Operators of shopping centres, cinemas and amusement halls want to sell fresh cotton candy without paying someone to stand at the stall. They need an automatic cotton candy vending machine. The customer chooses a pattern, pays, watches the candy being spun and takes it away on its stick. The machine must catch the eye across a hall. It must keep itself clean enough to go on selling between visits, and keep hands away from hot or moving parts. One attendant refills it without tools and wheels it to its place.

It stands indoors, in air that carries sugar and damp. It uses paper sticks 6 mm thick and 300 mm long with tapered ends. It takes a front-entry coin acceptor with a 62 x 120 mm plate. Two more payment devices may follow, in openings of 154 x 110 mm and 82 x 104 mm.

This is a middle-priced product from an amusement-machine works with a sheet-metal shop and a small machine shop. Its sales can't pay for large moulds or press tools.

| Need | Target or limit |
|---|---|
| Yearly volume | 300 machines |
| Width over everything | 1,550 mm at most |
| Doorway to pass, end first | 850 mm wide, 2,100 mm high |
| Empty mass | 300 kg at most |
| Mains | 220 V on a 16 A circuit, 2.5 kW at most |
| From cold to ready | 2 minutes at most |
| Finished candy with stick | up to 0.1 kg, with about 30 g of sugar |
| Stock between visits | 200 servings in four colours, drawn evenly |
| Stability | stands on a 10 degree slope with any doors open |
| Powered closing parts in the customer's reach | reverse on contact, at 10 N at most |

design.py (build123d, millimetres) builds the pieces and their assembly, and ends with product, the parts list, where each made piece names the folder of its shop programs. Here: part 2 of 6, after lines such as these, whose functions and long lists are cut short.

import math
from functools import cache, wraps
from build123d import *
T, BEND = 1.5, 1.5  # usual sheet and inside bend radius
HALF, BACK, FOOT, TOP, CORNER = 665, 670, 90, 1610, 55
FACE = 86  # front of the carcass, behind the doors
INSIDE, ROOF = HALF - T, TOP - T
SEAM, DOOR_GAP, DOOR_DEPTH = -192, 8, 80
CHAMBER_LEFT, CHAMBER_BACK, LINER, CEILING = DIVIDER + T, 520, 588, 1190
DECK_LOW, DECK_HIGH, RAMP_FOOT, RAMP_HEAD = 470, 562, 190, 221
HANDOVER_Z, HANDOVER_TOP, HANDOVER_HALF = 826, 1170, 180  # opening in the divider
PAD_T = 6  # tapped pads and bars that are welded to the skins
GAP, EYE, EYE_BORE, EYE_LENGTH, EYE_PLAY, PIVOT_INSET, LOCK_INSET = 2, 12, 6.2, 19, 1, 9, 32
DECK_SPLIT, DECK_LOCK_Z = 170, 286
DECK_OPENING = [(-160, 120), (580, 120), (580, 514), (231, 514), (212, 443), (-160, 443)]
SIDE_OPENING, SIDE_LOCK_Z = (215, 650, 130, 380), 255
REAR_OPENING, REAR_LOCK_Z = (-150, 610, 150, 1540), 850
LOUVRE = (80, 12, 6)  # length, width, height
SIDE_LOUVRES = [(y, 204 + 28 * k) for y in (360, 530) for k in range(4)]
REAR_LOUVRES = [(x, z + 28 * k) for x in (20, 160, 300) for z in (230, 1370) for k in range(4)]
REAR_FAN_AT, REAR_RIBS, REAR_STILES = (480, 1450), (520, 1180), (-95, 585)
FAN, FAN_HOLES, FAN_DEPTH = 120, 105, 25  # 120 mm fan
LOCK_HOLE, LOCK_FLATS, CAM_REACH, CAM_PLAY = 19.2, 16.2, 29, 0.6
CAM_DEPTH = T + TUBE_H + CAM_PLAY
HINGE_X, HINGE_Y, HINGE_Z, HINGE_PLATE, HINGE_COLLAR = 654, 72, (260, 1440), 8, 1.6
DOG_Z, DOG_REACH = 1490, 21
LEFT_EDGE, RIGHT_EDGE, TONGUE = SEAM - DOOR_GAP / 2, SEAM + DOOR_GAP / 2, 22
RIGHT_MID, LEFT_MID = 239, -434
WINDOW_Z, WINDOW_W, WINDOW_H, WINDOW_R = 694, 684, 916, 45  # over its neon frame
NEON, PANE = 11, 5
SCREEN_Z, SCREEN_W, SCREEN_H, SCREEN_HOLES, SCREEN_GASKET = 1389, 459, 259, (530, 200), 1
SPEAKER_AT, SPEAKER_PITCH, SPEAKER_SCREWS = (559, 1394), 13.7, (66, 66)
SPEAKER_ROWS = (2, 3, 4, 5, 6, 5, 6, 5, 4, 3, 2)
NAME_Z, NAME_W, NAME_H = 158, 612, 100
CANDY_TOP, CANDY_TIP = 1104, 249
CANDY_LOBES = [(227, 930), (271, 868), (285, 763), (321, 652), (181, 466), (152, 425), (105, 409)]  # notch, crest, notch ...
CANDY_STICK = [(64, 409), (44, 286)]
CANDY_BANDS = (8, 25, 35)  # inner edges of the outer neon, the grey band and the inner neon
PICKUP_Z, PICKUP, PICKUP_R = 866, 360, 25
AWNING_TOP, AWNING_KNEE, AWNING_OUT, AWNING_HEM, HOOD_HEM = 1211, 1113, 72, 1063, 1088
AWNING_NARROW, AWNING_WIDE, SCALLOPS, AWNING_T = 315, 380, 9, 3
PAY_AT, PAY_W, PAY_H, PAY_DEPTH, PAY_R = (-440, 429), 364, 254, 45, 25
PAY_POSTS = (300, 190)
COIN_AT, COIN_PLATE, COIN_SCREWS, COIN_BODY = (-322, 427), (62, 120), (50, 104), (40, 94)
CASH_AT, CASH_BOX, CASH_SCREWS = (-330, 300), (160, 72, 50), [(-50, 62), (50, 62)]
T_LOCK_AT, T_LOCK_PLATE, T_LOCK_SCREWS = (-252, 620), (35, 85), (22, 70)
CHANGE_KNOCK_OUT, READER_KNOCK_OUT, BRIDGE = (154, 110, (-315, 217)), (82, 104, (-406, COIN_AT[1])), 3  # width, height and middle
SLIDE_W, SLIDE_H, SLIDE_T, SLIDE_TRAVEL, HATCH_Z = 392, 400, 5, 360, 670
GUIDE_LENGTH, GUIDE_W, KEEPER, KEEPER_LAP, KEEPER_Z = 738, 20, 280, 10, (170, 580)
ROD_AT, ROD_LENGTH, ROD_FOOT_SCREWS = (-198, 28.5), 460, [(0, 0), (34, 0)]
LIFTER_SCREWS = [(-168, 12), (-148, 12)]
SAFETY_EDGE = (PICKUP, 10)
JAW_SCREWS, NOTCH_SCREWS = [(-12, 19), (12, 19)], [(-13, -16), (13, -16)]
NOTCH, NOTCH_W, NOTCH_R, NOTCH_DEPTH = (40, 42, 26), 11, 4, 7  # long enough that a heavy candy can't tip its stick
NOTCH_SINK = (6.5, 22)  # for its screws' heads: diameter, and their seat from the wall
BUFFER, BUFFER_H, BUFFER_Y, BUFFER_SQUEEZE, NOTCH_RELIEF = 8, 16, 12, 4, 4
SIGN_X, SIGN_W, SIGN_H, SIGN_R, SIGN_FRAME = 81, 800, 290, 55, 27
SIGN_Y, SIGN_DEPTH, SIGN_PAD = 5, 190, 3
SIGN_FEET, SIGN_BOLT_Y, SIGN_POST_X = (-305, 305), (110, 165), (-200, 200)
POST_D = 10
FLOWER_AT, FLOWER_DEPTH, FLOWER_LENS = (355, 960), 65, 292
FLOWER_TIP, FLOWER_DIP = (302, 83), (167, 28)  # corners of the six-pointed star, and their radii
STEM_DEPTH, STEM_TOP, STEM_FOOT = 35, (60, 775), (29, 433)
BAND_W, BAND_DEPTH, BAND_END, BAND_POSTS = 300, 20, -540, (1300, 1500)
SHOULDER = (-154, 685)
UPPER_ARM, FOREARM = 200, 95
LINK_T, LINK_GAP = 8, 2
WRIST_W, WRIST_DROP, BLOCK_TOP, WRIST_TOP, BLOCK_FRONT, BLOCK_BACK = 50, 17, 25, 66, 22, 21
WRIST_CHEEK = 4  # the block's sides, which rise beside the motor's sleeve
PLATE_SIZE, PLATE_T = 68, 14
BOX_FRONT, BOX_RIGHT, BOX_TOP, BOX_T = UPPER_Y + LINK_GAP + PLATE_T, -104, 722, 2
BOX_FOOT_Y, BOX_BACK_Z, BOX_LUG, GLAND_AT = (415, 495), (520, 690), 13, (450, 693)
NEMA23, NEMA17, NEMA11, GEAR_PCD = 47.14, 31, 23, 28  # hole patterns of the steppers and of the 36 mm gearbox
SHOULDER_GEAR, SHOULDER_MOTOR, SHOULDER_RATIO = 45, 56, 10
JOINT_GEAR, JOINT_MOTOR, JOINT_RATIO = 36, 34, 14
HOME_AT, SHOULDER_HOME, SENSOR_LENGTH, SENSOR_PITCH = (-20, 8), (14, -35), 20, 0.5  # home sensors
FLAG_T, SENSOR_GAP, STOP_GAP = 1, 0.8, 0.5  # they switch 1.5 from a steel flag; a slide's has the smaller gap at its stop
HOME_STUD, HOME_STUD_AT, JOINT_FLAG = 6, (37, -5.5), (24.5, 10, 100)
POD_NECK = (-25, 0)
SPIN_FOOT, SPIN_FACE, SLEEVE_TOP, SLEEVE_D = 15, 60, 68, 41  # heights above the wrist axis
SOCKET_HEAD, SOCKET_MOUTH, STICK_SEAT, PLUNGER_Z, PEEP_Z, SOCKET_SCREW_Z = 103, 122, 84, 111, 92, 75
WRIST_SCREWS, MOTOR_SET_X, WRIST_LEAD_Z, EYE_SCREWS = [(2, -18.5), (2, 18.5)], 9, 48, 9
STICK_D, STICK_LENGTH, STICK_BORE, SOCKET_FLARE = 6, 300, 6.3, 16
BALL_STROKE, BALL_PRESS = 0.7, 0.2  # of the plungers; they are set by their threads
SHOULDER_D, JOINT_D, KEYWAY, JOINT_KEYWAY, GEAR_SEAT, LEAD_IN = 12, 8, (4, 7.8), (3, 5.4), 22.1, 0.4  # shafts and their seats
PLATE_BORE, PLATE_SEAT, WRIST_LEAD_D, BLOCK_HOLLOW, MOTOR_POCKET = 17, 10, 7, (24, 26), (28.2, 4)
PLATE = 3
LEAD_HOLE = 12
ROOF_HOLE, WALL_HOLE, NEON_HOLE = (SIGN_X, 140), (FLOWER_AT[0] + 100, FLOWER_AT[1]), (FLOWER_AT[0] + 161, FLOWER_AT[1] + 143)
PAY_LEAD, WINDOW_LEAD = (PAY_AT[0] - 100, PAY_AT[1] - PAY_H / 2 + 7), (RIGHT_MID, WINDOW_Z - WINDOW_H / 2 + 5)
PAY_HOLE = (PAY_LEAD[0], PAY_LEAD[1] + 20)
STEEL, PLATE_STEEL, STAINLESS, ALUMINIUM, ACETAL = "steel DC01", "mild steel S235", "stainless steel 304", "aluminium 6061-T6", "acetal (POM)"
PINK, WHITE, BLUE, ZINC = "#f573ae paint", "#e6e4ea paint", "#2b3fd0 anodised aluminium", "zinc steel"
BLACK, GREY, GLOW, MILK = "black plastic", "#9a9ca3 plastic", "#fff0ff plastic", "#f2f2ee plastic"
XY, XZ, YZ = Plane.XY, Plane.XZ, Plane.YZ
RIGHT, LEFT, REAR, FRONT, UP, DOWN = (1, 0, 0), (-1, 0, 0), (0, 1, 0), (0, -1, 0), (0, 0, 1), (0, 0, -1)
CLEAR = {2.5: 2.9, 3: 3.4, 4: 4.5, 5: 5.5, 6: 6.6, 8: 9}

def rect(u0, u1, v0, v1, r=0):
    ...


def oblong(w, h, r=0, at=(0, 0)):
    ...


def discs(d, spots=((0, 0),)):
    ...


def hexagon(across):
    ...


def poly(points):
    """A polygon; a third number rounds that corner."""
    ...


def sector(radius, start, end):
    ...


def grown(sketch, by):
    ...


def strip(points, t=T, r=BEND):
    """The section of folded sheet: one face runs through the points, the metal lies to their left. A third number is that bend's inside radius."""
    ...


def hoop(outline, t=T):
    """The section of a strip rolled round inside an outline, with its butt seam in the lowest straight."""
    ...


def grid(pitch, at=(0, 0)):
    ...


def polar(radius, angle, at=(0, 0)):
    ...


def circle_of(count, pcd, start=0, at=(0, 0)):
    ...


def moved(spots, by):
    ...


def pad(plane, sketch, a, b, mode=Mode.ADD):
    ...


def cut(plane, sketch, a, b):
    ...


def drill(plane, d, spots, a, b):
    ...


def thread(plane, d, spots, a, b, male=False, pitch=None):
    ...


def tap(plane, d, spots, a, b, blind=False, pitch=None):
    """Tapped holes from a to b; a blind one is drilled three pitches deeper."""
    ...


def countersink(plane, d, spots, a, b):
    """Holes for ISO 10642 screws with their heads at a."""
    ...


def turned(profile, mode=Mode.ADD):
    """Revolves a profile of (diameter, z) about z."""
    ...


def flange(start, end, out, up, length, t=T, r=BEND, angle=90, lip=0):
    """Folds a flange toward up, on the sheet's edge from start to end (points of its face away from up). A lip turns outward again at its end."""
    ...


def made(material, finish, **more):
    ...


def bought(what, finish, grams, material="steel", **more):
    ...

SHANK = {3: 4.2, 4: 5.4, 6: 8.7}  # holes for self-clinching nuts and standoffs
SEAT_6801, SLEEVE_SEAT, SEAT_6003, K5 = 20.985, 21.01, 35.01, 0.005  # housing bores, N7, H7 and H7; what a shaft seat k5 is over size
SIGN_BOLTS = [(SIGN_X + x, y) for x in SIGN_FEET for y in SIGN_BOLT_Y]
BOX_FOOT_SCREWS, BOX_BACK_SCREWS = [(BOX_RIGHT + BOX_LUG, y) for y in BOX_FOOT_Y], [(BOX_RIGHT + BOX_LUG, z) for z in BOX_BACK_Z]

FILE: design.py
# ======== Service doors ========
def louvres(plane, spots):
    """Hoods that stand out of a sheet whose outer face is the plane, open downward."""
    length, width, high = LOUVRE
    hood = Solid.make_wedge(length, high, width, high, 0, length - high, 0, Plane((length / 2, -width / 2, 0), x_dir=LEFT, z_dir=REAR))
    with BuildPart(mode=Mode.PRIVATE) as hollow:
        add(hood)
    for down, mode in ((0, Mode.ADD), (T, Mode.SUBTRACT)):
        add([Location(plane) * Pos(u, v, -down) * hollow.part for u, v in spots], mode=mode)


def leaf(opening):
    return rect(opening[0] + GAP, opening[1] - GAP, opening[2] + GAP, opening[3] - GAP)


def lock_hole(at):
    """Round with two flats, for a 19 mm cam lock."""
    return discs(LOCK_HOLE, [at]) & oblong(LOCK_HOLE, LOCK_FLATS, 0, at)


DECK_LOCKS = [(DECK_SPLIT + s * LOCK_INSET, DECK_LOCK_Z) for s in (-1, 1)]
SIDE_LOCK, REAR_LOCK = (SIDE_OPENING[1] - LOCK_INSET, SIDE_LOCK_Z), (REAR_OPENING[0] + LOCK_INSET, REAR_LOCK_Z)
GRILLE_D, GRILLE_PITCH = 6.5, 9
GRILLE = [(REAR_FAN_AT[0] + GRILLE_PITCH * a, REAR_FAN_AT[1] + GRILLE_PITCH * b) for a in range(-6, 7) for b in range(-6, 7) if 4 < a * a + b * b < 38]
REAR_FAN_SCREWS = grid((FAN_HOLES, FAN_HOLES), REAR_FAN_AT)


def deck_door(side):
    with BuildPart() as p:
        half = rect(DECK_SPLIT + side * GAP, side * HALF, 0, DECK_HIGH)
        pad(XZ, (grown(poly(DECK_OPENING), -GAP) & half) - lock_hole(DECK_LOCKS[side > 0]), FACE, FACE + T)
    return p.part


@made(STEEL, PINK)
def make_left_deck_door():
    return deck_door(-1)


@made(STEEL, PINK)
def make_right_deck_door():
    return deck_door(1)


@made(STEEL, PINK)
def make_side_hatch():
    with BuildPart() as p:
        pad(YZ, leaf(SIDE_OPENING) - lock_hole(SIDE_LOCK), -HALF, -INSIDE)
        louvres(Plane((-HALF, 0, 0), x_dir=FRONT, z_dir=LEFT), [(-y, z) for y, z in SIDE_LOUVRES])
    return p.part


@made(STEEL, PINK)
def make_rear_door():
    with BuildPart() as p:
        pad(XZ, leaf(REAR_OPENING) - lock_hole(REAR_LOCK), BACK - T, BACK)
        drill(XZ, GRILLE_D, GRILLE, BACK - T, BACK)
        drill(XZ, CLEAR[4], REAR_FAN_SCREWS, BACK - T, BACK)
        louvres(Plane((0, BACK, 0), x_dir=LEFT, z_dir=REAR), [(-x, z) for x, z in REAR_LOUVRES])
    return p.part


@made(PLATE_STEEL, PINK)
def make_frame_eye():
    with BuildPart() as p:
        pad(XY, oblong(EYE, EYE), -EYE_LENGTH, 0)
        tap(XY, 5, [(0, 0)], 0, -EYE_LENGTH)
    return p.part


@made(PLATE_STEEL, PINK)
def make_door_eye():
    with BuildPart() as p:
        pad(XY, oblong(EYE, EYE) - discs(EYE_BORE), 0, EYE_LENGTH)
    return p.part


@bought("shoulder screw ISO 7379 6 x 20, M5, A2", "stainless steel", 8, "stainless steel")
def make_pivot_screw():
    with BuildPart() as p:
        turned([(0, -9.5), (4, -9.5), (5, -9), (5, 0), (6, 0), (6, 20), (10, 20), (10, 24.5), (0, 24.5)])
        cut(XY, hexagon(3), 24.5, 22)
        thread(XY, 5, [(0, 0)], 0, -9.5, male=True)
    return p.part


CAM_LOCK = "cam lock 19 x 15, quarter turn, with pin tumblers"


def quarter_turn_room(z):
    """The recess in which a lock's lug turns through 90 degrees."""
    cut(XY, sector(7.6, -15, 105), z - 0.05, z + 4.05)


@bought(CAM_LOCK, "chrome", 22, "zinc")
def make_lock_barrel():
    with BuildPart() as p:
        turned([(12.1, 3), (20, 3), (23, 1), (23, 0), (19, 0), (19, -15), (12.1, -15)])
        cut(XY, rect(-10, 10, 8, 10) + rect(-10, 10, -8, -10), 0, -15)
        quarter_turn_room(-8)
        thread(XY, 19, [(0, 0)], 0, -15, male=True, pitch=1)
    return p.part


@bought(CAM_LOCK, "chrome", 14, "zinc")
def make_lock_plug():
    with BuildPart() as p:
        turned([(0, 3), (12, 3), (12, -CAM_DEPTH), (0, -CAM_DEPTH)])
        pad(XY, sector(7.4, -15, 15), -8, -4)
        pad(XY, oblong(7, 7), -CAM_DEPTH, -CAM_DEPTH - 1.9)
        cut(XY, oblong(1.6, 8), 3, -2)
        tap(XY, 4, [(0, 0)], -CAM_DEPTH - 1.9, -9)
    return p.part


@bought("lock nut M19 x 1", ZINC, 3)
def make_lock_nut():
    with BuildPart() as p:
        pad(XY, hexagon(22), 0, 3)
        tap(XY, 19, [(0, 0)], 0, 3, pitch=1)
    return p.part


@made(STAINLESS, "stainless steel")
def make_lock_cam():
    with BuildPart() as p:
        pad(XY, rect(-8, CAM_REACH, -8, 8, 5) - oblong(7.2, 7.2), -CAM_DEPTH, -CAM_DEPTH - 2)
    return p.part


# ======== Front doors ========
@made(PLATE_STEEL, PINK)
def make_hinge_bracket():
    reach = FACE - HINGE_Y
    with BuildPart() as p:
        pad(XY, discs(16) + poly([(0, -8), (38, -8, 12), (38, reach), (15, reach), (15, 4, 3), (0, 4)]), -HINGE_PLATE / 2, HINGE_PLATE / 2)
        drill(XY, 8, [(0, 0)], -HINGE_PLATE / 2, HINGE_PLATE / 2)
    return p.part


@made(STAINLESS, "stainless steel")
def make_hinge_pin():
    """The door rides on its collar."""
    foot = -HINGE_PLATE
    with BuildPart() as p:
        turned([(0, foot), (7, foot), (8.04, foot + 0.5), (8.04, 0), (15, 0), (15, HINGE_COLLAR), (7.9, HINGE_COLLAR), (7.9, 11), (6, 13), (0, 13)])
    return p.part


@made(PLATE_STEEL, PINK)
def make_hinge_gusset():
    """Behind each bracket and behind the eyes of the front doors' stays, in the corner of front frame and wall."""
    with BuildPart() as p:
        pad(XY, poly([(0, 0), (48, 0), (48, 6), (6, 80), (0, 80)]), -PLATE / 2, PLATE / 2)
    return p.part


@made(PLATE_STEEL, PINK)
def make_hinge_lug():
    rim = HINGE_X - INSIDE
    with BuildPart() as p:
        pad(XY, poly([(rim, 7.5), (rim, -30), (-2, -30), (9, -6, 5), (9, 7.5, 7)]) - discs(8.2), -HINGE_PLATE / 2, HINGE_PLATE / 2)
    return p.part


@made(PLATE_STEEL, PINK)
def make_door_dog():
    """Its finger stands in a slot of the front frame, so a door lifts off its pins only when it is wide open."""
    rim = HINGE_X - INSIDE
    with BuildPart() as p:
        pad(XY, poly([(rim, -20), (4, -20, 3), (4, DOG_REACH, 3), (-6, DOG_REACH, 3), (-6, 10, 3), (rim, 6)]), -HINGE_PLATE / 2, HINGE_PLATE / 2)
    return p.part


FOLD = T + BEND
PAY_SCREWS = grid(PAY_POSTS, PAY_AT)
T_LOCK_BOLTS = grid(T_LOCK_SCREWS, T_LOCK_AT)
WINDOW_AT = (RIGHT_MID, WINDOW_Z)
PANE_SCREWS = grid((WINDOW_W - 2 * NEON - 37, WINDOW_H - 2 * NEON - 37), WINDOW_AT)
SPEAKER_HOLES = [(SPEAKER_AT[0] + (k - (n - 1) / 2) * SPEAKER_PITCH, SPEAKER_AT[1] + (5 - row) * SPEAKER_PITCH / 2) for row, n in enumerate(SPEAKER_ROWS) for k in range(n)]


def door_face(side, edge, tongue):
    """A door's skin, folded back at the bottom and along the seam; side is that of its hinges."""
    seam, foot = edge + side * FOLD, FOOT + FOLD
    pad(XZ, poly([(seam, foot), (side * HALF, foot), (side * HALF, TOP, CORNER), (seam, TOP)]), 0, T)
    flange((seam + side, 0, foot), (side * (INSIDE - 0.3), 0, foot), DOWN, REAR, DOOR_DEPTH)
    flange((seam, 0, foot + 1), (seam, 0, ROOF - 0.3), (-side, 0, 0), REAR, FACE - T, lip=tongue)


def knock_out(w, h, at):
    """The seam round a blank that hangs on four bridges, for a device that this build lacks. It is one sheet thickness wide"""
    return oblong(w, h, 2 * T, at) - oblong(w - 2 * T, h - 2 * T, T, at) - oblong(BRIDGE, h + T, 0, at) - oblong(w + T, BRIDGE, 0, at)


@made(STEEL, PINK)
def make_left_door():
    with BuildPart() as p:
        door_face(-1, LEFT_EDGE, 0)
        cut(XZ, oblong(PICKUP, PICKUP, PICKUP_R, (LEFT_MID, PICKUP_Z)), 0, T)
        cut(XZ, oblong(COIN_BODY[0] + 6, COIN_BODY[1] + 6, 3, COIN_AT) + discs(LEAD_HOLE, [PAY_HOLE]), 0, T)
        cut(XZ, discs(LOCK_HOLE + 0.3, [T_LOCK_AT]) + oblong(14, 32, 2, (T_LOCK_AT[0], T_LOCK_AT[1] - 15)), 0, T)
        drill(XZ, CLEAR[4], PAY_SCREWS + T_LOCK_BOLTS, 0, T)
        cut(XZ, knock_out(*CHANGE_KNOCK_OUT), 0, T)
    return p.part


@made(STEEL, WHITE)
def make_right_door():
    with BuildPart() as p:
        door_face(1, RIGHT_EDGE, TONGUE)  # the left door shuts on this tongue
        cut(XZ, oblong(WINDOW_W - 4 * NEON, WINDOW_H - 4 * NEON, WINDOW_R + 10, WINDOW_AT), 0, T)
        cut(XZ, oblong(SCREEN_W, SCREEN_H, 2, (RIGHT_MID, SCREEN_Z)), 0, T)
        cut(XZ, oblong(NAME_W - 20, NAME_H - 20, 5, (RIGHT_MID, NAME_Z)), 0, T)
        drill(XZ, 4.5, SPEAKER_HOLES, 0, T)
        drill(XZ, 7, [WINDOW_LEAD], 0, T)
        drill(XZ, CLEAR[4], PANE_SCREWS, 0, T)
    return p.part


@made(STEEL, PINK)
def make_left_rim():
    with BuildPart() as p:
        pad(XZ, strip([(LEFT_EDGE, TOP), (-HALF, TOP, CORNER - T), (-HALF, FOOT)]), T, DOOR_DEPTH)
    return p.part


@made(STEEL, WHITE)
def make_right_rim():
    with BuildPart() as p:
        pad(XZ, strip([(HALF, FOOT), (HALF, TOP, CORNER - T), (RIGHT_EDGE, TOP)]), T, DOOR_DEPTH)
    return p.part


@made(STEEL, WHITE)
def make_window_reveal():
    """One half of the lining round the window."""
    w, h = WINDOW_W / 2 - NEON + 2, WINDOW_H / 2 - NEON + 2
    with BuildPart() as p:
        pad(XZ, strip([(0, h), (w, h, WINDOW_R), (w, -h, WINDOW_R), (0, -h)]), T, DOOR_DEPTH)
    return p.part


@made("acrylic", "clear")
def make_window_pane():
    with BuildPart() as p:
        pad(XZ, grown(oblong(WINDOW_W, WINDOW_H, WINDOW_R, WINDOW_AT), -NEON - 0.5), -PANE, 0)
        drill(XZ, CLEAR[5], PANE_SCREWS, -PANE, 0)
    return p.part


def neon(outline, width, a, b, plane=XZ):
    with BuildPart() as p:
        pad(plane, outline - grown(outline, -width), a, b)
    return p.part


@bought("LED neon flex 11 x 12, 12 V 28 W, 3.1 m", GLOW, 420, "PVC")
def make_window_neon():
    return neon(oblong(WINDOW_W, WINDOW_H, WINDOW_R), NEON, -12, 0)


def candy_shape(inset=0):
    """A cotton candy on its stick, about x = 0."""
    lobes = CANDY_LOBES
    with BuildSketch() as s:
        with BuildLine():
            for k in (0, 2, 4):
                ThreePointArc(*lobes[k:k + 3])
            Polyline(lobes[-1], *CANDY_STICK)
            mirror(about=Plane.YZ)
            for (x, z), middle in ((lobes[0], CANDY_TOP), (CANDY_STICK[1], CANDY_TIP)):
                ThreePointArc((x, z), (0, middle), (-x, z))
        make_face()
        if inset:
            offset(amount=-inset)
    return s.sketch


@made("acrylic", "#b3a8bd plastic")
def make_candy_outline():
    with BuildPart() as p:
        pad(XZ, candy_shape(CANDY_BANDS[0]) - candy_shape(CANDY_BANDS[1]), -8, 0)
        drill(XY, 3, [(0, -4)], CANDY_TIP, CANDY_TIP + CANDY_BANDS[2])  # the inner neon's lead
    return p.part


@bought("LED neon flex 8 x 10, 12 V 22 W, 2.4 m", GLOW, 220, "PVC")
def make_outer_candy_neon():
    with BuildPart() as p:
        pad(XZ, candy_shape() - candy_shape(CANDY_BANDS[0] - 0.3), -9, 0)
    return p.part


@bought("LED neon flex 10 x 10, 12 V 20 W, 2.2 m", GLOW, 240, "PVC")
def make_inner_candy_neon():
    with BuildPart() as p:
        pad(XZ, candy_shape(CANDY_BANDS[1] + 0.3) - candy_shape(CANDY_BANDS[2]), -9, 0)
    return p.part


@made("acrylic", "#ffb4f5 plastic")
def make_name_diffuser():
    with BuildPart() as p:
        pad(XZ, oblong(NAME_W + 20, NAME_H + 16, 3), -3, 0)
    return p.part


@made("acrylic", "#b3a8bd plastic")
def make_name_panel():
    with BuildPart() as p:
        pad(XZ, oblong(NAME_W, NAME_H, 1), -6, -3)
    return p.part


@bought("LED bar 12 V 8 W, 560 long", MILK, 90, "aluminium")
def make_name_lamp():
    with BuildPart() as p:
        pad(XY, oblong(560, 16), 0, 9)
    return p.part


@bought("open-frame touch display 21 inch class (20.7), 12 V 25 W", "#56645c plastic", 3900)
def make_display():
    with BuildPart() as p:
        pad(XZ, oblong(SCREEN_HOLES[0] + 20, SCREEN_HOLES[1] + 40, 4) - discs(CLEAR[4], grid(SCREEN_HOLES)), PAD_T, PAD_T + 2)
        pad(XZ, oblong(490, 290, 3), SCREEN_GASKET, 22)  # round the active area of 458 x 258
        pad(XZ, oblong(300, 180, 6), 22, 42)
    return p.part


@bought("self-adhesive foam tape 10 x 1.5, 1.5 m", "black rubber", 4, "foam")
def make_display_gasket():
    """The display's border squeezes it by a third."""
    return neon(oblong(SCREEN_W + 24, SCREEN_H + 24, 12), 10, 0, 1.5 * SCREEN_GASKET)


@made(PLATE_STEEL, WHITE)
def make_speaker_ring():
    with BuildPart() as p:
        pad(XY, oblong(88, 88, 8) - discs(76), 0, PAD_T)
        tap(XY, 4, grid(SPEAKER_SCREWS), PAD_T, 0)
    return p.part


@bought("loudspeaker 3 inch, 8 ohm 10 W", BLACK, 190)
def make_speaker():
    with BuildPart() as p:
        pad(XY, oblong(80, 80, 7) - discs(CLEAR[4], grid(SPEAKER_SCREWS)), 0, 2)
        turned([(0, 2), (76, 2), (40, 22), (50, 22), (50, 36), (0, 36)])
        turned([(0, 0), (75, 0), (20, 14), (0, 14)], Mode.SUBTRACT)
    return p.part


# The awning and its hood lie about x = 0. The slope's plane is the hood's outer face, with v rising toward the door.
SLOPE_LENGTH = math.hypot(AWNING_OUT, AWNING_TOP - AWNING_KNEE)
SLOPE_ANGLE = math.degrees(math.atan2(AWNING_OUT, AWNING_TOP - AWNING_KNEE))
SLOPE = Plane((0, -AWNING_OUT, AWNING_KNEE), x_dir=RIGHT, z_dir=Vector(0, AWNING_KNEE - AWNING_TOP, AWNING_OUT))
SLOPE_SCREWS, VALANCE_SCREWS = [(s * 143, SLOPE_LENGTH - 14) for s in (-1, 1)], [(s * 176, AWNING_KNEE - 14) for s in (-1, 0, 1)]
CHEEK_TOP, CHEEK_FOOT = (AWNING_NARROW / 2 - 4, AWNING_TOP), (AWNING_WIDE / 2 - 5, HOOD_HEM)

def awning_sheet(inset, outer, t, r, hem):
    """A trapezium on the slope, its outer face so far above the hood's, folded down to the hem."""
    wide, narrow = AWNING_WIDE / 2 - inset, AWNING_NARROW / 2 - inset
    knee, top = FOLD * math.tan(math.radians(SLOPE_ANGLE / 2)), SLOPE_LENGTH - 2.5
    pad(SLOPE, poly([(-wide, knee), (wide, knee), (wide, knee + 4), (narrow, top), (-narrow, top), (-wide, knee + 4)]), outer, outer - t)
    a, b = (SLOPE.from_local_coords((x, knee, outer)) for x in (-wide, wide))
    flange(a, b, -SLOPE.y_dir, -SLOPE.z_dir, AWNING_KNEE + outer * math.tan(math.radians(SLOPE_ANGLE / 2)) - hem, t, r, SLOPE_ANGLE)


@made(STEEL, PINK)
def make_awning_hood():
    with BuildPart() as p:
        awning_sheet(2, 0, T, BEND, HOOD_HEM)
        drill(SLOPE, SHANK[3], SLOPE_SCREWS, 0, -T)
        drill(XZ, SHANK[3], VALANCE_SCREWS, -AWNING_OUT, T - AWNING_OUT)
    return p.part


@made(STEEL, PINK)
def make_hood_cheek():
    """Its x runs down the door from the awning's top corner, its y away from the door."""
    length = math.dist(CHEEK_TOP, CHEEK_FOOT)
    knee = length * (AWNING_TOP - AWNING_KNEE) / (AWNING_TOP - HOOD_HEM)
    with BuildPart() as p:
        pad(XY, poly([(3.5, 0), (length, 0), (length, AWNING_OUT - T), (knee + 1.5, AWNING_OUT - T)]), -T / 2, T / 2)
    return p.part


@made("acrylic", "#ee4f86 plastic")
def make_awning():
    pitch, front = AWNING_WIDE / SCALLOPS, -AWNING_OUT - AWNING_T
    centres = [(pitch * (k - (SCALLOPS - 1) / 2), AWNING_HEM + pitch / 2) for k in range(SCALLOPS)]
    with BuildPart() as p:
        awning_sheet(0, AWNING_T, AWNING_T, FOLD, AWNING_HEM - 1)
        cut(XZ, rect(-HALF, HALF, AWNING_HEM - 2, AWNING_HEM + pitch / 2 - 4) - discs(pitch - 0.4, centres), front, -AWNING_OUT)
        drill(SLOPE, CLEAR[3], SLOPE_SCREWS, 0, AWNING_T)
        drill(XZ, CLEAR[3], VALANCE_SCREWS, front, -AWNING_OUT)
    return p.part


def post(length):
    """A pillar that is welded on at z = 0 and takes an M4 screw in its other end."""
    with BuildPart() as p:
        pad(XY, discs(POST_D), 0, length)
        tap(XY, 4, [(0, 0)], length, length - 11, blind=True)
    return p.part


@made(PLATE_STEEL, WHITE)
def make_pay_post():
    return post(PAY_DEPTH - T)


@made(STEEL, WHITE)
def make_pay_face():
    with BuildPart() as p:
        pad(XZ, oblong(PAY_W, PAY_H, PAY_R, PAY_AT) - oblong(COIN_BODY[0] + 1, COIN_BODY[1] + 1, 2, COIN_AT) - discs(6, [PAY_LEAD]), -PAY_DEPTH, T - PAY_DEPTH)
        drill(XZ, SHANK[3], grid(COIN_SCREWS, COIN_AT), -PAY_DEPTH, T - PAY_DEPTH)
        cut(XZ, knock_out(*READER_KNOCK_OUT), -PAY_DEPTH, T - PAY_DEPTH)
    return p.part


@made(STEEL, WHITE)
def make_pay_rim():
    with BuildPart() as p:
        pad(XZ, hoop(oblong(PAY_W, PAY_H, PAY_R)), T - PAY_DEPTH, 0)
    return p.part


@bought("LED neon flex 12 x 6, 12 V 11 W, 1.2 m", GLOW, 100, "PVC")
def make_pay_neon():
    return neon(oblong(PAY_W, PAY_H, PAY_R), 12, -6, 0)


@bought("front-entry coin acceptor, 12 V 0.35 A", "chrome", 330, "zinc")
def make_coin_acceptor():
    with BuildPart() as p:
        pad(XZ, oblong(*COIN_PLATE, 3) - discs(CLEAR[3], grid(COIN_SCREWS)), -3, 0)
        pad(XZ, oblong(*COIN_BODY, 2), 0, 115)
        pad(XZ, discs(38, [(0, 31)]), -9, -3)
        pad(XZ, oblong(42, 4, 1, (0, 6)), -8, -3)
        pad(XZ, oblong(36, 16, 2, (0, -8)) - oblong(30, 10, 1, (0, -8)), -6, -3)
        pad(XZ, oblong(18, 18, 4, (0, -48)), -15, -3)
        cut(XZ, oblong(3.4, 32, 0, (0, 31)) + oblong(6, 32, 0, (0, -36)), -15, 8)  # coin slot and return
    return p.part


@made("galvanised steel DX51D", ZINC)
def make_cash_box():
    w, d, h = CASH_BOX
    x, y0, y1 = w / 2 - FOLD, FOLD, d - FOLD
    with BuildPart() as p:
        pad(XY, rect(-x, x, y0, y1), 0, T)
        for y, out, high in ((y0, FRONT, CASH_SCREWS[0][1] + 10), (y1, REAR, h)):
            flange((1 - x, y, 0), (x - 1, y, 0), out, UP, high)
        for s in (-1, 1):
            flange((s * x, y0 + 1, 0), (s * x, y1 - 1, 0), (s, 0, 0), UP, h)
        drill(XZ, CLEAR[4], CASH_SCREWS, 0, T)
    return p.part


T_LOCK = "vending T-handle lock, quarter turn, with pin tumblers, cam and key"


@bought(T_LOCK, "chrome", 190, "zinc")
def make_handle_barrel():
    with BuildPart() as p:
        pad(XY, oblong(*T_LOCK_PLATE, 3) - discs(CLEAR[4], grid(T_LOCK_SCREWS)), 0, 4)
        pad(XY, discs(19), 0, -60)
        drill(XY, 10.1, [(0, 0)], 4, -60)
        quarter_turn_room(-8)
    return p.part


@bought(T_LOCK, "chrome", 160, "zinc")
def make_handle():
    behind = -FACE - T - CAM_PLAY
    with BuildPart() as p:
        pad(XY, oblong(26, 58, 3), 4.3, 24)
        pad(XY, discs(19, [(0, -14)]), 24, 28)
        pad(XY, discs(10), 4.3, behind)
        pad(XY, sector(7.4, 75, 105), -8, -4)
        pad(XY, rect(-6, CAM_REACH, -6, 6, 4), behind, behind - 3)
        cut(XY, oblong(2, 8, 0, (0, -14)), 28, 10)
    return p.part


@bought(T_LOCK, "#ff4a2a plastic", 9, "brass")
def make_key():
    with BuildPart() as p:
        pad(XY, oblong(2, 8, 0, (0, -14)), 10, 34)
        pad(YZ, discs(24, [(-14, 43)]) - discs(5, [(-14, 50)]), -2.5, 2.5)
    return p.part


# ======== Sliding doors: the pickup hatch and the inner door share guides, push rod and brackets ========
GUIDE_X = SLIDE_W / 2 + 1 + GUIDE_W / 2
KEEPER_SCREWS = [(0, s * (KEEPER / 2 - 20)) for s in (-1, 1)]
GUIDE_SCREWS = [spot for z in KEEPER_Z for spot in moved(KEEPER_SCREWS, (0, z))]


@made(PLATE_STEEL, PINK)
def make_guide_bar():
    with BuildPart() as p:
        pad(XZ, rect(-GUIDE_W / 2, GUIDE_W / 2, 0, GUIDE_LENGTH), 0, PAD_T)
        tap(XZ, 4, GUIDE_SCREWS, PAD_T, 0)
    return p.part


@made(STAINLESS, "stainless steel")
def make_keeper():
    """The panel's edge runs under its side of -x."""
    with BuildPart() as p:
        pad(XZ, rect(-GUIDE_W / 2 - KEEPER_LAP, GUIDE_W / 2, -KEEPER / 2, KEEPER / 2, 4) - discs(CLEAR[4], KEEPER_SCREWS), PAD_T, PAD_T + T)
    return p.part


def sliding_panel(height, more_screws, relief=0):
    with BuildPart() as p:
        pad(XZ, rect(-SLIDE_W / 2, SLIDE_W / 2, 0, height, 4), 0.2, 0.2 + SLIDE_T)
        if relief:  # so that the rod reaches its end switch before the panel meets the stick notch
            cut(XZ, poly([(-NOTCH[0], 0), (NOTCH[0], 0), (NOTCH[0] / 2 + 2, relief), (-NOTCH[0] / 2 - 2, relief)]), 0.2, 0.2 + SLIDE_T)
        countersink(XZ, 3, LIFTER_SCREWS + more_screws, 0.2, 0.2 + SLIDE_T)
    return p.part


@made("PETG", "#b884ae plastic")
def make_hatch_panel():
    return sliding_panel(SLIDE_H, [])


@bought("self-adhesive safety edge 5 x 10, 360 long, 8k2 end resistor, switches at 5 N, with coiled lead", "black rubber", 30, "rubber EPDM")
def make_hatch_edge():
    """Under the hatch. A finger trips it and the rod reverses within the 6 mm that it gives."""
    length, high = SAFETY_EDGE
    with BuildPart() as p:
        pad(YZ, poly([(0.2, 0), (0.2, -high, 2), (0.2 + SLIDE_T, -high, 2), (0.2 + SLIDE_T, 0)]), -length / 2, length / 2)
    return p.part


@made("PETG", "clear")
def make_inner_panel():
    return sliding_panel(HANDOVER_TOP - HANDOVER_Z + 8, JAW_SCREWS, NOTCH_RELIEF)


PANEL_BACK, LIFTER_Z, LIFTER_T = 0.2 + SLIDE_T, 2, 3


@made(STEEL, ZINC)
def make_lifter():
    (x, y), fold = ROD_AT, PANEL_BACK + 2 * LIFTER_T
    left, right = LIFTER_SCREWS[0][0] - 9, LIFTER_SCREWS[1][0] + 9
    with BuildPart() as p:
        pad(XY, poly([(left, fold), (right, fold), (right, y + 11, 5), (x - 11, y + 11, 8), (x - 11, 16, 5), (left, 16, 2)]), LIFTER_Z, LIFTER_Z + LIFTER_T)
        flange((left, fold, LIFTER_Z), (right, fold, LIFTER_Z), FRONT, UP, 22, LIFTER_T, LIFTER_T)
        drill(XY, CLEAR[6], [ROD_AT], LIFTER_Z, LIFTER_Z + LIFTER_T)
        tap(XZ, 3, LIFTER_SCREWS, PANEL_BACK, PANEL_BACK + LIFTER_T)
    return p.part


@made(STEEL, PINK)
def make_rod_foot():
    wall = -ROD_AT[1]
    with BuildPart() as p:
        pad(YZ, strip([(20, 0), (wall, 0), (wall, -45)], 2.5, 2.5), -16, 52)
        drill(XY, CLEAR[5], ROD_FOOT_SCREWS, 0, -2.5)
    return p.part


PUSH_ROD = "electric push rod actuator 24 V 1.5 A, 360 stroke, 80 mm/s, 60 N, with end switches and two isolated signal contacts at each end"


@bought(PUSH_ROD, "aluminium", 900, "aluminium")
def make_rod_case():
    with BuildPart() as p:
        pad(XY, oblong(32, 32, 5), 0, ROD_LENGTH - 20)
        pad(XY, rect(-16, 52, -16, 16, 5), 0, 32)
        pad(XY, discs(32, ROD_FOOT_SCREWS[1:]), 32, 104)
        drill(XY, 22.1, [(0, 0)], 40, 60 + SLIDE_TRAVEL)
        drill(XY, 16.1, [(0, 0)], 40, ROD_LENGTH)
        tap(XY, 5, ROD_FOOT_SCREWS, 0, 12)
    return p.part


@bought(PUSH_ROD, "stainless steel", 220)
def make_push_rod():
    with BuildPart() as p:
        turned([(0, 40), (22, 40), (22, 60), (16, 60), (16, ROD_LENGTH), (0, ROD_LENGTH)])
        tap(XY, 6, [(0, 0)], ROD_LENGTH, ROD_LENGTH - 14)
    return p.part


JAW_FOOT = STICK_D - NOTCH_DEPTH - BUFFER_SQUEEZE + BUFFER_H


@made(ALUMINIUM, "#f2c230 anodised aluminium")
def make_stick_notch():
    w, d, h = NOTCH
    with BuildPart() as p:
        pad(XZ, rect(-w / 2, w / 2, -h, 0) - rect(-NOTCH_W / 2, NOTCH_W / 2, -NOTCH_DEPTH, 8, NOTCH_R), 0, d)
        drill(XZ, CLEAR[3], NOTCH_SCREWS, 0, d)
        drill(XZ, NOTCH_SINK[0], NOTCH_SCREWS, NOTCH_SINK[1], d)
        tap(XY, 5, [(0, d / 2)], -h, -NOTCH_DEPTH, pitch=SENSOR_PITCH)  # for the stick sensor
    return p.part


@made(ACETAL, "#f2c230 plastic")
def make_stick_jaw():
    with BuildPart() as p:
        pad(XZ, rect(-NOTCH[0] / 2, NOTCH[0] / 2, JAW_FOOT, JAW_FOOT + 16), PANEL_BACK, PANEL_BACK + 15)
        tap(XZ, 3, JAW_SCREWS, PANEL_BACK, PANEL_BACK + 15)
        tap(XY, 3, [(0, BUFFER_Y)], JAW_FOOT, JAW_FOOT + 7, blind=True)
    return p.part


@bought("hollow silicone buffer 8 x 16, 3 N a mm, with stud M3 x 6", "black rubber", 1, "rubber")
def make_jaw_buffer():
    """The shut door presses it on the stick with 12 N. It then holds 12 N, and still more than the socket if the door stops 2 mm high."""
    with BuildPart() as p:
        turned([(0, -6), (3, -6), (3, 0), (BUFFER, 0), (BUFFER, BUFFER_H), (0, BUFFER_H)])
        thread(XY, 3, [(0, 0)], 0, -6, male=True)
    return p.part


# ======== Roof sign, about the middle of its face ========
SIGN_POSTS = [(x, s * (SIGN_H / 2 - T - POST_D / 2)) for x in SIGN_POST_X for s in (-1, 1)]


def sign_shape(inset=0):
    return oblong(SIGN_W - 2 * inset, SIGN_H - 2 * inset, SIGN_R - inset)


@made(STEEL, PINK)
def make_sign_rim():
    with BuildPart() as p:
        pad(XZ, hoop(sign_shape()), T, SIGN_DEPTH - T)
        drill(XY, CLEAR[6], moved(SIGN_BOLTS, (-SIGN_X, -SIGN_Y)), -SIGN_H / 2, T - SIGN_H / 2)
        drill(XY, LEAD_HOLE, moved([ROOF_HOLE], (-SIGN_X, -SIGN_Y)), -SIGN_H / 2, T - SIGN_H / 2)
    return p.part


@made(STEEL, PINK)
def make_sign_frame():
    with BuildPart() as p:
        pad(XZ, sign_shape() - sign_shape(SIGN_FRAME), 0, T)
    return p.part


@made(PLATE_STEEL, PINK)
def make_sign_lug():
    with BuildPart() as p:
        pad(XY, oblong(POST_D, POST_D), -20, 0)
        tap(XY, 4, [(0, 0)], 0, -20)
    return p.part


@made(STEEL, PINK)
def make_sign_back():
    with BuildPart() as p:
        pad(XZ, sign_shape() - discs(CLEAR[4], SIGN_POSTS), SIGN_DEPTH - T, SIGN_DEPTH)
    return p.part


@made("acrylic", "#a070f0 clear")  # cut from sheet that is sold half silvered, and lets the strip's light out
def make_half_mirror():
    with BuildPart() as p:
        pad(XZ, sign_shape(15), T, T + 4)
    return p.part


@made("acrylic", "chrome")  # cut from sheet that is sold silvered
def make_sign_mirror():
    with BuildPart() as p:
        pad(XZ, sign_shape(15), SIGN_DEPTH - T - 3, SIGN_DEPTH - T)
    return p.part


@bought("LED strip 12 V 20 W, 2.1 m", GLOW, 60, "PVC", flexible=True)
def make_sign_strip():
    return neon(sign_shape(T), 1.5, 40, 52)


# ======== Side light and band, from the wall's outer face: they stand out toward -x ========
def flower():
    corners = [FLOWER_TIP, FLOWER_DIP] * 6
    return poly([(*polar(reach, 90 + 30 * k, FLOWER_AT), r) for k, (reach, r) in enumerate(corners)])


def stem_line():
    (wide, top), (narrow, foot), y = STEM_TOP, STEM_FOOT, FLOWER_AT[0]
    return [(y - wide, top), (y - narrow, foot, 24), (y + narrow, foot, 24), (y + wide, top)]


def stem():
    line = stem_line()
    return poly([(line[0][0], FLOWER_AT[1]), line[0], *((*c[:2], c[2] + T) for c in line[1:3]), line[3], (line[3][0], FLOWER_AT[1])])


@made(STEEL, PINK)
def make_flower_face():
    with BuildPart() as p:
        pad(YZ, flower() - discs(FLOWER_LENS, [FLOWER_AT]), -FLOWER_DEPTH, T - FLOWER_DEPTH)
    return p.part


@made(STEEL, PINK)
def make_flower_rim():
    with BuildPart() as p:
        pad(YZ, hoop(flower()), T - FLOWER_DEPTH, 0)
    return p.part


@made(PLATE_STEEL, PINK)
def make_flower_post():
    return post(FLOWER_DEPTH - T)


@made("acrylic", "#ff5af0 plastic")
def make_flower_lens():
    with BuildPart() as p:
        pad(YZ, discs(FLOWER_LENS + 24, [FLOWER_AT]), T - FLOWER_DEPTH, T + 3 - FLOWER_DEPTH)
    return p.part


@bought("LED ring module 12 V 12 W", MILK, 70, "aluminium")
def make_flower_lamp():
    with BuildPart() as p:
        pad(YZ, discs(170) - discs(120), -6, 0)
    return p.part


@made(STEEL, PINK)
def make_stem_face():
    with BuildPart() as p:
        pad(YZ, stem() - flower(), -STEM_DEPTH, T - STEM_DEPTH)
    return p.part


@made(STEEL, PINK)
def make_stem_rim():
    with BuildPart() as p:
        pad(YZ, strip(stem_line()), T - STEM_DEPTH, 0)
    return p.part


@bought("LED neon flex 8 x 12, 12 V 16 W, 1.8 m", GLOW, 190, "PVC")
def make_flower_neon():
    lolly = flower() + stem()
    under_band = oblong(BAND_W + 2, 300, 0, (FLOWER_AT[0], FLOWER_AT[1] + 200))
    with BuildPart() as p:
        pad(YZ, grown(lolly, 8) - lolly - under_band, -16, -4)
    return p.part


BAND_Y = (FLOWER_AT[0] - BAND_W / 2, FLOWER_AT[0] + BAND_W / 2)


@made(STEEL, WHITE)
def make_band():
    high = TOP + BAND_DEPTH
    with BuildPart() as p:
        pad(XZ, strip([(BAND_END + HALF, TOP), (BAND_END + HALF, high), (-BAND_DEPTH, high, CORNER + BAND_DEPTH - T), (-BAND_DEPTH, FLOWER_AT[1] + 80)]), *BAND_Y)
        cut(YZ, grown(flower(), 0.5), -BAND_DEPTH, 0)
    return p.part


@made(STEEL, WHITE)
def make_band_cheek():
    width = BAND_DEPTH - T
    with BuildPart() as p:
        pad(XZ, strip([(0, FLOWER_AT[1] + 146), (0, TOP), (BAND_END + HALF - FOLD, TOP)], width, CORNER), 0, T)
    return p.part


@made(PLATE_STEEL, WHITE)
def make_band_post():
    return post(BAND_DEPTH - T)


# ======== Motors: the mounting face is at z = face, the shaft points to +z. Their insides are simplified ========
def stator(side, length, corner, shaft, face=0):
    pad(XY, oblong(side, side, corner), face - length, face)
    drill(XY, 0.55 * side + 0.4, [(0, 0)], face - length + 5, face - 7)
    drill(XY, shaft + 0.05, [(0, 0)], face - 7, face)


def rotor(side, length, shaft, tip, face=0):
    back, body = face - length + 5.1, 0.55 * side
    turned([(0, back), (body, back), (body, face - 7.1), (shaft, face - 7.1), (shaft, tip - 0.4), (shaft - 0.8, tip), (0, tip)])


def motor_face(pilot, bore, screw, spots, depth):
    pad(XY, discs(pilot) - discs(bore), 0, 2)
    tap(XY, screw, spots, 0, -depth)


def planet_carrier(d, back, front, pinion):
    pad(XY, discs(d), back, front)
    drill(XY, pinion + 0.6, [(0, 0)], back, back + 12)


SHOULDER_DRIVE = f"57 mm stepper 2.8 A with {SHOULDER_RATIO}:1 planetary gearbox, 10.5 N m at the output"  # the motor holds 1.2
JOINT_DRIVE = f"42 mm stepper 1.3 A with {JOINT_RATIO}:1 planetary gearbox, 3.3 N m at the output"  # the motor holds 0.28
SMALL_STEPPER = "28 mm stepper 0.67 A 0.1 N m"
ROLLER_STEPPER = "42 mm stepper 24 V 1.5 A 0.4 N m"
SHOULDER_SHAFT = BOX_T + PLATE_T + LINK_GAP + LINK_T
JOINT_SHAFT, FLAT = 2 * LINK_T + LINK_GAP, 3.5
GEAR_SCREWS, POD_SCREWS = circle_of(4, GEAR_PCD, 45), [(NEMA17 / 2, s * NEMA17 / 2) for s in (-1, 1)]
JOINT_BACK = -JOINT_GEAR - JOINT_MOTOR


@bought(SHOULDER_DRIVE, "black paint", 520)
def make_shoulder_stator():
    with BuildPart() as p:
        stator(57, SHOULDER_MOTOR, 5, 8, -SHOULDER_GEAR)
    return p.part


@bought(SHOULDER_DRIVE, "steel", 190)
def make_shoulder_rotor():
    with BuildPart() as p:
        rotor(57, SHOULDER_MOTOR, 8, 14 - SHOULDER_GEAR, -SHOULDER_GEAR)
    return p.part


@bought(SHOULDER_DRIVE, "aluminium", 480)
def make_shoulder_gearbox():
    with BuildPart() as p:
        pad(XY, oblong(57, 57, 5), -SHOULDER_GEAR, 0)
        drill(XY, 44, [(0, 0)], -SHOULDER_GEAR, -12)
        drill(XY, 14.55, [(0, 0)], -12, 0)
        motor_face(38.1, 15.4, 4, grid((NEMA23, NEMA23)), 12)
    return p.part


@bought(SHOULDER_DRIVE, "steel", 260)
def make_shoulder_shaft():
    with BuildPart() as p:
        planet_carrier(43, 3 - SHOULDER_GEAR, -12.1, 8)
        turned([(0, -12.1), (14.5, -12.1), (14.5, BOX_T), (12, BOX_T), (12, SHOULDER_SHAFT - 0.5), (11, SHOULDER_SHAFT), (0, SHOULDER_SHAFT)])
        cut(XY, rect(3.5, 7, -2, 2), SHOULDER_SHAFT - LINK_T, SHOULDER_SHAFT)
        tap(XY, 3, [(0, 0)], SHOULDER_SHAFT, SHOULDER_SHAFT - 9)
    return p.part


@bought("parallel key DIN 6885 B 4 x 4 x 8", "steel", 1)
def make_shoulder_key():
    with BuildPart() as p:
        pad(XY, rect(3.5, 7.5, -2, 2), 0, LINK_T)
    return p.part


@bought(JOINT_DRIVE, "black paint", 170)
def make_joint_stator():
    with BuildPart() as p:
        stator(42.3, JOINT_MOTOR, 5, 5, -JOINT_GEAR)
        tap(XY, 3, POD_SCREWS, JOINT_BACK, JOINT_BACK + 6)
    return p.part


@bought(JOINT_DRIVE, "steel", 55)
def make_joint_rotor():
    with BuildPart() as p:
        rotor(42.3, JOINT_MOTOR, 5, 13 - JOINT_GEAR, -JOINT_GEAR)
    return p.part


@bought(JOINT_DRIVE, "steel", 130)
def make_joint_gearbox():
    with BuildPart() as p:
        pad(XY, discs(36), -JOINT_GEAR, 0)
        drill(XY, 29, [(0, 0)], -JOINT_GEAR, -10)
        drill(XY, 8.05, [(0, 0)], -10, 0)
        motor_face(22, 8.05, 3, GEAR_SCREWS, 7)
    return p.part


@bought(JOINT_DRIVE, "steel", 70)
def make_joint_shaft():
    with BuildPart() as p:
        planet_carrier(28, 2 - JOINT_GEAR, -10.1, 5)
        turned([(0, -10.1), (8, -10.1), (8, JOINT_SHAFT - 0.4), (7.2, JOINT_SHAFT), (0, JOINT_SHAFT)])
        cut(XY, rect(-FLAT, -5, -4, 4), LINK_T, JOINT_SHAFT)
        cut(XY, rect(2.2, 5, -1.5, 1.5), LINK_T + LINK_GAP - FLAG_T, JOINT_SHAFT - FLAG_T)  # a closed keyseat
        tap(XY, 3, [(0, 0)], JOINT_SHAFT, JOINT_SHAFT - 9)
    return p.part


@bought("parallel key DIN 6885 B 3 x 3 x 8", "steel", 0.6)
def make_joint_key():
    """It carries the torque and clocks the flag; the set screw opposite takes up the play."""
    with BuildPart() as p:
        pad(XY, rect(2.2, 5.2, -1.5, 1.5), -FLAG_T, 8 - FLAG_T)
    return p.part


SMALL_LENGTH = SPIN_FACE - SPIN_FOOT


@bought(SMALL_STEPPER, "black paint", 110)
def make_small_stator():
    with BuildPart() as p:
        stator(28, SMALL_LENGTH, 4, 5)
        motor_face(22, 5.05, 2.5, grid((NEMA11, NEMA11)), 5)
    return p.part


@bought(SMALL_STEPPER, "steel", 30)
def make_small_rotor():
    with BuildPart() as p:
        rotor(28, SMALL_LENGTH, 5, 20)
    return p.part


def feeder_stator(shaft):
    with BuildPart() as p:
        stator(42.3, 38, 5, shaft)
        motor_face(22, shaft + 0.05, 3, grid((NEMA17, NEMA17)), 6)
    return p.part


def feeder_rotor(shaft, tip, flat=0):
    with BuildPart() as p:
        rotor(42.3, 38, shaft, tip)
        if flat:
            cut(XY, rect(flat, shaft, -shaft, shaft), 6, tip)
    return p.part


def barrel():
    """Its sensing face is at z = 0."""
    with BuildPart() as p:
        turned([(0, 0), (5, 0), (5, -SENSOR_LENGTH), (0, -SENSOR_LENGTH)])
        thread(XY, 5, [(0, 0)], 0, -SENSOR_LENGTH, male=True, pitch=SENSOR_PITCH)
    return p.part


@bought("inductive sensor M5 x 0.5, range 1.5 on steel, 5 V NPN, 20 long, with lead", "nickel", 3, "brass")
def make_barrel_sensor():
    return barrel()


@bought("diffuse optical sensor M5 x 0.5, range 10, 5 V NPN, 20 long, with lead", "nickel", 3, "brass")
def make_stick_eye():
    return barrel()


def plunger(out):
    """From the face of its body; the ball stands out so far."""
    with BuildPart() as p:
        turned([(0, -out), (1.4, -out), (2.4, 0), (4, 0), (4, 10), (0, 10)])
        cut(XY, hexagon(2), 10, 8)
        thread(XY, 4, [(0, 0)], 0, 10, male=True)
    return p.part


@bought("ball plunger M4 x 10, 8 N", "stainless steel", 1, "stainless steel")
def make_socket_plunger():
    """Two take a stick in over its tapered end with about 12 N, and hold it with 5 N, thirteen times the weight of a serving."""
    return plunger(BALL_STROKE)


@bought("ball plunger M4 x 10, light spring, 2.5 N", "stainless steel", 1, "stainless steel")
def make_clamp_plunger():
    """It holds a stick with 1.5 N, so the socket draws it out of the clamp."""
    return plunger(BALL_STROKE)


# ======== Arm ========
@made(STEEL, PINK)
def make_shoulder_box():
    t, fold = BOX_T, 2 * BOX_T
    front, back, foot, top = BOX_FRONT + fold, CHAMBER_BACK - fold, DECK_LOW + fold, BOX_TOP - fold
    width = BOX_RIGHT - CHAMBER_LEFT - 1
    with BuildPart() as p:
        pad(YZ, rect(front, back, foot, top), BOX_RIGHT - t, BOX_RIGHT)
        flange((BOX_RIGHT, front, DECK_LOW + 6), (BOX_RIGHT, front, top - 1), FRONT, LEFT, width, t, t)
        flange((BOX_RIGHT, front + 1, top), (BOX_RIGHT, back - 1, top), UP, LEFT, width, t, t)
        flange((BOX_RIGHT - t, front + 1, foot), (BOX_RIGHT - t, back - 1, foot), DOWN, RIGHT, BOX_LUG + 9, t, t)
        flange((BOX_RIGHT - t, back, foot + 1), (BOX_RIGHT - t, back, top - 1), REAR, RIGHT, BOX_LUG + 9, t, t)
        cut(XZ, discs(38.3, [SHOULDER]) + discs(CLEAR[4], grid((NEMA23, NEMA23), SHOULDER)) + discs(7, [SHOULDER_HOME_AT]), BOX_FRONT, BOX_FRONT + t)
        drill(YZ, 22.2, [GLAND_AT], BOX_RIGHT - t, BOX_RIGHT)
        drill(XY, CLEAR[3], BOX_FOOT_SCREWS, DECK_LOW, DECK_LOW + t)
        drill(XZ, CLEAR[3], BOX_BACK_SCREWS, CHAMBER_BACK - t, CHAMBER_BACK)
    return p.part


SHOULDER_HOME_AT = (SHOULDER[0] + SHOULDER_HOME[0], SHOULDER[1] + SHOULDER_HOME[1])


@bought("snap-in conduit gland 22 x 16", BLACK, 10, "PA6")
def make_arm_gland():
    with BuildPart() as p:
        turned([(19, -5), (21, -5), (23, -BOX_T), (22.1, -BOX_T), (22.1, 0), (26, 0), (26, 5), (23, 5), (23, 16), (17, 16), (17, -3)])
    return p.part


@made(ALUMINIUM, BLUE)
def make_shoulder_plate():
    with BuildPart() as p:
        pad(XY, rect(-PLATE_SIZE / 2, PLATE_SIZE / 2, -PLATE_SIZE / 2 - 8, PLATE_SIZE / 2 - 3, 4), 0, PLATE_T)
        drill(XY, PLATE_BORE, [(0, 0)], 0, PLATE_T)
        turned([(0, 0), (SEAT_6801 + 2 * LEAD_IN, 0), (SEAT_6801, LEAD_IN), (SEAT_6801, PLATE_SEAT), (0, PLATE_SEAT)], Mode.SUBTRACT)  # two bearings 6801
        countersink(XY, 4, grid((NEMA23, NEMA23)), PLATE_T, 0)
        tap(XY, 5, [SHOULDER_HOME], PLATE_T, 0, pitch=SENSOR_PITCH)
    return p.part


@made(STAINLESS, "stainless steel")
def make_shoulder_spacer():
    with BuildPart() as p:
        pad(XY, discs(14.8) - discs(12.1), 0, PLATE_T - PLATE_SEAT + LINK_GAP)
    return p.part


def link(length, hub, waist, blend, bore, keyway):
    """A waisted plate with the bore for its own shaft and, at its far end, the seat of the next joint's gearbox."""
    with BuildSketch() as s:
        add(discs(hub) + discs(38, [(length, 0)]) + rect(0, length, -waist / 2, waist / 2))
        fillet([v for v in s.vertices() if abs(abs(v.Y) - waist / 2) < 0.01], blend)
    pad(XY, s.sketch, 0, LINK_T)
    keyed_bore(bore, keyway)
    drill(XY, GEAR_SEAT, [(length, 0)], 0, LINK_T)
    countersink(XY, 3, moved(GEAR_SCREWS, (length, 0)), LINK_T, 0)
    tap(XY, 5, moved([HOME_AT], (length, 0)), LINK_T, 0, pitch=SENSOR_PITCH)


def keyed_bore(bore, keyway):
    turned([(0, 0), (bore + 2 * LEAD_IN, 0), (bore, LEAD_IN), (bore, LINK_T), (0, LINK_T)], Mode.SUBTRACT)
    cut(XY, rect(0, keyway[1], -keyway[0] / 2, keyway[0] / 2), 0, LINK_T)  # keyway DIN 6885


@made(ALUMINIUM, BLUE)
def make_upper_arm():
    with BuildPart() as p:
        link(UPPER_ARM, 44, 28, 200, SHOULDER_D, KEYWAY)
        drill(XY, HOME_STUD + 0.05, [HOME_STUD_AT], 0, HOME_STUD - FLAG_T)
    return p.part


@made(PLATE_STEEL, ZINC)
def make_home_stud():
    """The shoulder's flag. It stands before its sensor when the arm is parked."""
    with BuildPart() as p:
        pad(XY, discs(HOME_STUD), -FLAG_T, HOME_STUD - FLAG_T)
    return p.part


@made(STEEL, ZINC)
def make_joint_flag():
    """Behind forearm and wrist plate. Its vane covers the sensor on one side of home, so the joint knows which way to go."""
    with BuildPart() as p:
        pad(XY, discs(18) + sector(*JOINT_FLAG) - discs(JOINT_D + 0.2) - rect(0, JOINT_KEYWAY[1], -1.6, 1.6), -FLAG_T, 0)
    return p.part


@made(ALUMINIUM, BLUE)
def make_forearm():
    with BuildPart() as p:
        link(FOREARM, 38, 22, 90, JOINT_D, JOINT_KEYWAY)
        tap(YZ, 4, [(0, LINK_T / 2)], -19, -3)
    return p.part


@made(ALUMINIUM, BLUE)
def make_wrist_plate():
    half = WRIST_W / 2
    with BuildPart() as p:
        pad(XY, poly([(-WRIST_DROP, -half, 12), (WRIST_TOP, -half, 6), (WRIST_TOP, half, 6), (-WRIST_DROP, half, 12)]), 0, LINK_T)
        keyed_bore(JOINT_D, JOINT_KEYWAY)
        drill(XY, WRIST_LEAD_D, [(WRIST_LEAD_Z, 0)], 0, LINK_T)
        countersink(XY, 4, WRIST_SCREWS, 0, LINK_T)
        tap(YZ, 4, [(0, LINK_T / 2)], -WRIST_DROP, -3)
        tap(YZ, 3, [(s * EYE_SCREWS, LINK_T / 2) for s in (-1, 1)], WRIST_TOP, WRIST_TOP - 7, blind=True)
    return p.part


# The pieces round the stick have their origin on the wrist's axis, with z along the stick.
MOTOR_SET_SCREWS = [(s * MOTOR_SET_X, (SPIN_FOOT + BLOCK_TOP) / 2) for s in (-1, 1)]
BLOCK_OUTLINE = [(-WRIST_W / 2, -WRIST_DROP, 12), (WRIST_W / 2, -WRIST_DROP, 12), (WRIST_W / 2, SPIN_FACE, 2), (-WRIST_W / 2, SPIN_FACE, 2)]


@made(ALUMINIUM, BLUE)
def make_wrist_block():
    half = WRIST_W / 2 - WRIST_CHEEK
    with BuildPart() as p:
        pad(XZ, poly(BLOCK_OUTLINE), -BLOCK_FRONT, BLOCK_BACK)
        cut(XY, rect(-half, half, -BLOCK_FRONT, BLOCK_BACK), SPIN_FACE, BLOCK_TOP)
        cut(XY, oblong(MOTOR_POCKET[0], *MOTOR_POCKET), BLOCK_TOP, SPIN_FOOT)  # the spin motor's foot
        drill(XZ, BLOCK_HOLLOW[0], [(0, 0)], BLOCK_BACK, BLOCK_BACK - BLOCK_HOLLOW[1])  # to save weight
        tap(XZ, 4, [(x, z) for z, x in WRIST_SCREWS], BLOCK_BACK, BLOCK_BACK - 10, blind=True)
        tap(XZ, 3, [(0, 0)], -BLOCK_FRONT, 8 - BLOCK_FRONT, blind=True)
        tap(XZ, 3, MOTOR_SET_SCREWS, -BLOCK_FRONT, -14)
    return p.part


SLEEVE_RIBS, RIB_W, RIB_DEPTH = [BLOCK_TOP + 6 + 5 * k for k in range(6)], 1.6, 0.7


@made(ALUMINIUM, BLUE)
def make_motor_sleeve():
    foot, seat = BLOCK_TOP + 0.3, SLEEVE_TOP - 5
    with BuildPart() as p:
        turned([(37.6, foot), (SLEEVE_D, foot), (SLEEVE_D, SLEEVE_TOP - 1), (SLEEVE_D - 2, SLEEVE_TOP), (21.6, SLEEVE_TOP), (SLEEVE_SEAT, SLEEVE_TOP - 0.3), (SLEEVE_SEAT, seat), (18, seat),
                (18, seat - 0.9), (22.1, seat - 0.9), (22.1, SPIN_FACE), (37, SPIN_FACE), (37, foot + 0.3)])
        for z in SLEEVE_RIBS:
            cut(XY, discs(SLEEVE_D + 1) - discs(SLEEVE_D - 2 * RIB_DEPTH), z, z + RIB_W)
        drill(XY, CLEAR[2.5], grid((NEMA11, NEMA11)), SLEEVE_TOP, SPIN_FACE)
        drill(XZ, WRIST_LEAD_D, [(0, WRIST_LEAD_Z)], SLEEVE_D / 2, 16)
    return p.part

@made(ALUMINIUM, BLUE)
def make_socket():
    foot, neck = SLEEVE_TOP - 5, SLEEVE_TOP + 2
    with BuildPart() as p:
        turned([(5, foot), (11.4, foot), (12 + K5, foot + 0.5), (12 + K5, SLEEVE_TOP), (14.5, SLEEVE_TOP), (14.5, neck), (20, neck), (20, SOCKET_HEAD - 2), (27, SOCKET_HEAD), (27, SOCKET_MOUTH - 1), (25, SOCKET_MOUTH),
                (SOCKET_FLARE, SOCKET_MOUTH), (STICK_BORE, SOCKET_MOUTH - (SOCKET_FLARE - STICK_BORE) / 2), (STICK_BORE, STICK_SEAT), (5, STICK_SEAT)])
        drill(XZ, 4.5, [(0, PEEP_Z)], 10, -10)  # for the stick sensor
        for s in (-1, 1):
            tap(YZ, 4, [(0, PLUNGER_Z)], s * 13.5, s * 2.3)
        tap(YZ, 3, [(0, SOCKET_SCREW_Z)], 10, 2)
    return p.part


@bought("paper stick 6 x 300, ends tapered", "#f4eef2 plastic", 7, "card", prop=True)
def make_stick():
    with BuildPart() as p:
        turned([(0, 0), (STICK_D - 1, 0), (STICK_D, 2), (STICK_D, STICK_LENGTH - 2), (STICK_D - 1, STICK_LENGTH), (0, STICK_LENGTH)])
    return p.part


@bought("reflective infrared sensor, 5 V", BLACK, 4, "ABS")
def make_stick_sensor():
    """It is read over a whole turn of the socket: the cross hole goes by twice, white with a stick in it and dark without."""
    with BuildPart() as p:
        pad(XY, oblong(26, LINK_T, 2) - discs(CLEAR[3], [(s * EYE_SCREWS, 0) for s in (-1, 1)]), 0, 2)
        pad(XY, oblong(10, LINK_T, 1), 2, PEEP_Z - WRIST_TOP + 4)
        pad(XZ, discs(5, [(0, PEEP_Z - WRIST_TOP)]), 0, 11 - BLOCK_BACK - LINK_T / 2)  # its snout ends 1 from the socket
    return p.part


@bought("silicone sleeve 7 x 5 x 12", "black rubber", 0.3, "silicone")
def make_wrist_lead_sleeve():
    with BuildPart() as p:
        pad(XY, discs(WRIST_LEAD_D + 0.2) - discs(5), -12, 0)
    return p.part


@made("ABS", "#f0448a plastic")
def make_joint_cap():
    with BuildPart() as p:
        turned([(3.4, 0), (9.8, 0), (10, 4.2, 0.6), (20.2, 4.2, 0.6), (20.4, 0), (24, 0), (23.7, 6, 1.8), (6.6, 6), (6.4, 3), (3.4, 3)])
    return p.part


POD_WALL, POD_DRAFT, POD_NECK_LENGTH = 2, 1.3, 10


def pod_body(wall):
    """The pod's outside, or with no wall the room in it; it leaves the mould toward +z."""
    with BuildPart() as p:
        for z, spread in ((JOINT_BACK - wall, wall), (-0.3, wall + POD_DRAFT)):
            with BuildSketch(XY.offset(z)):
                add(rect(-29.5 - spread, 21.7 + spread, -21.7 - spread, 21.7 + spread, 5 + spread))
        loft(ruled=True)
        fillet(p.edges().group_by(Axis.Z)[0], wall + 0.5)
    return p.part


@made("ABS", "#f59ac8 plastic")
def make_motor_pod():
    end = JOINT_BACK - POD_WALL
    with BuildPart() as p:
        add(pod_body(POD_WALL))
        with Locations((*POD_NECK, end + POD_WALL)):
            Cone(6, 5.8, POD_NECK_LENGTH + POD_WALL, rotation=(180, 0, 0), align=(Align.CENTER, Align.CENTER, Align.MIN))
        add(pod_body(0), mode=Mode.SUBTRACT)
        with Locations((*POD_NECK, JOINT_BACK)):
            Cone(4.2, 4, POD_NECK_LENGTH + POD_WALL, rotation=(180, 0, 0), align=(Align.CENTER, Align.CENTER, Align.MIN), mode=Mode.SUBTRACT)
        drill(XY, CLEAR[3], POD_SCREWS, end, JOINT_BACK)
    return p.part
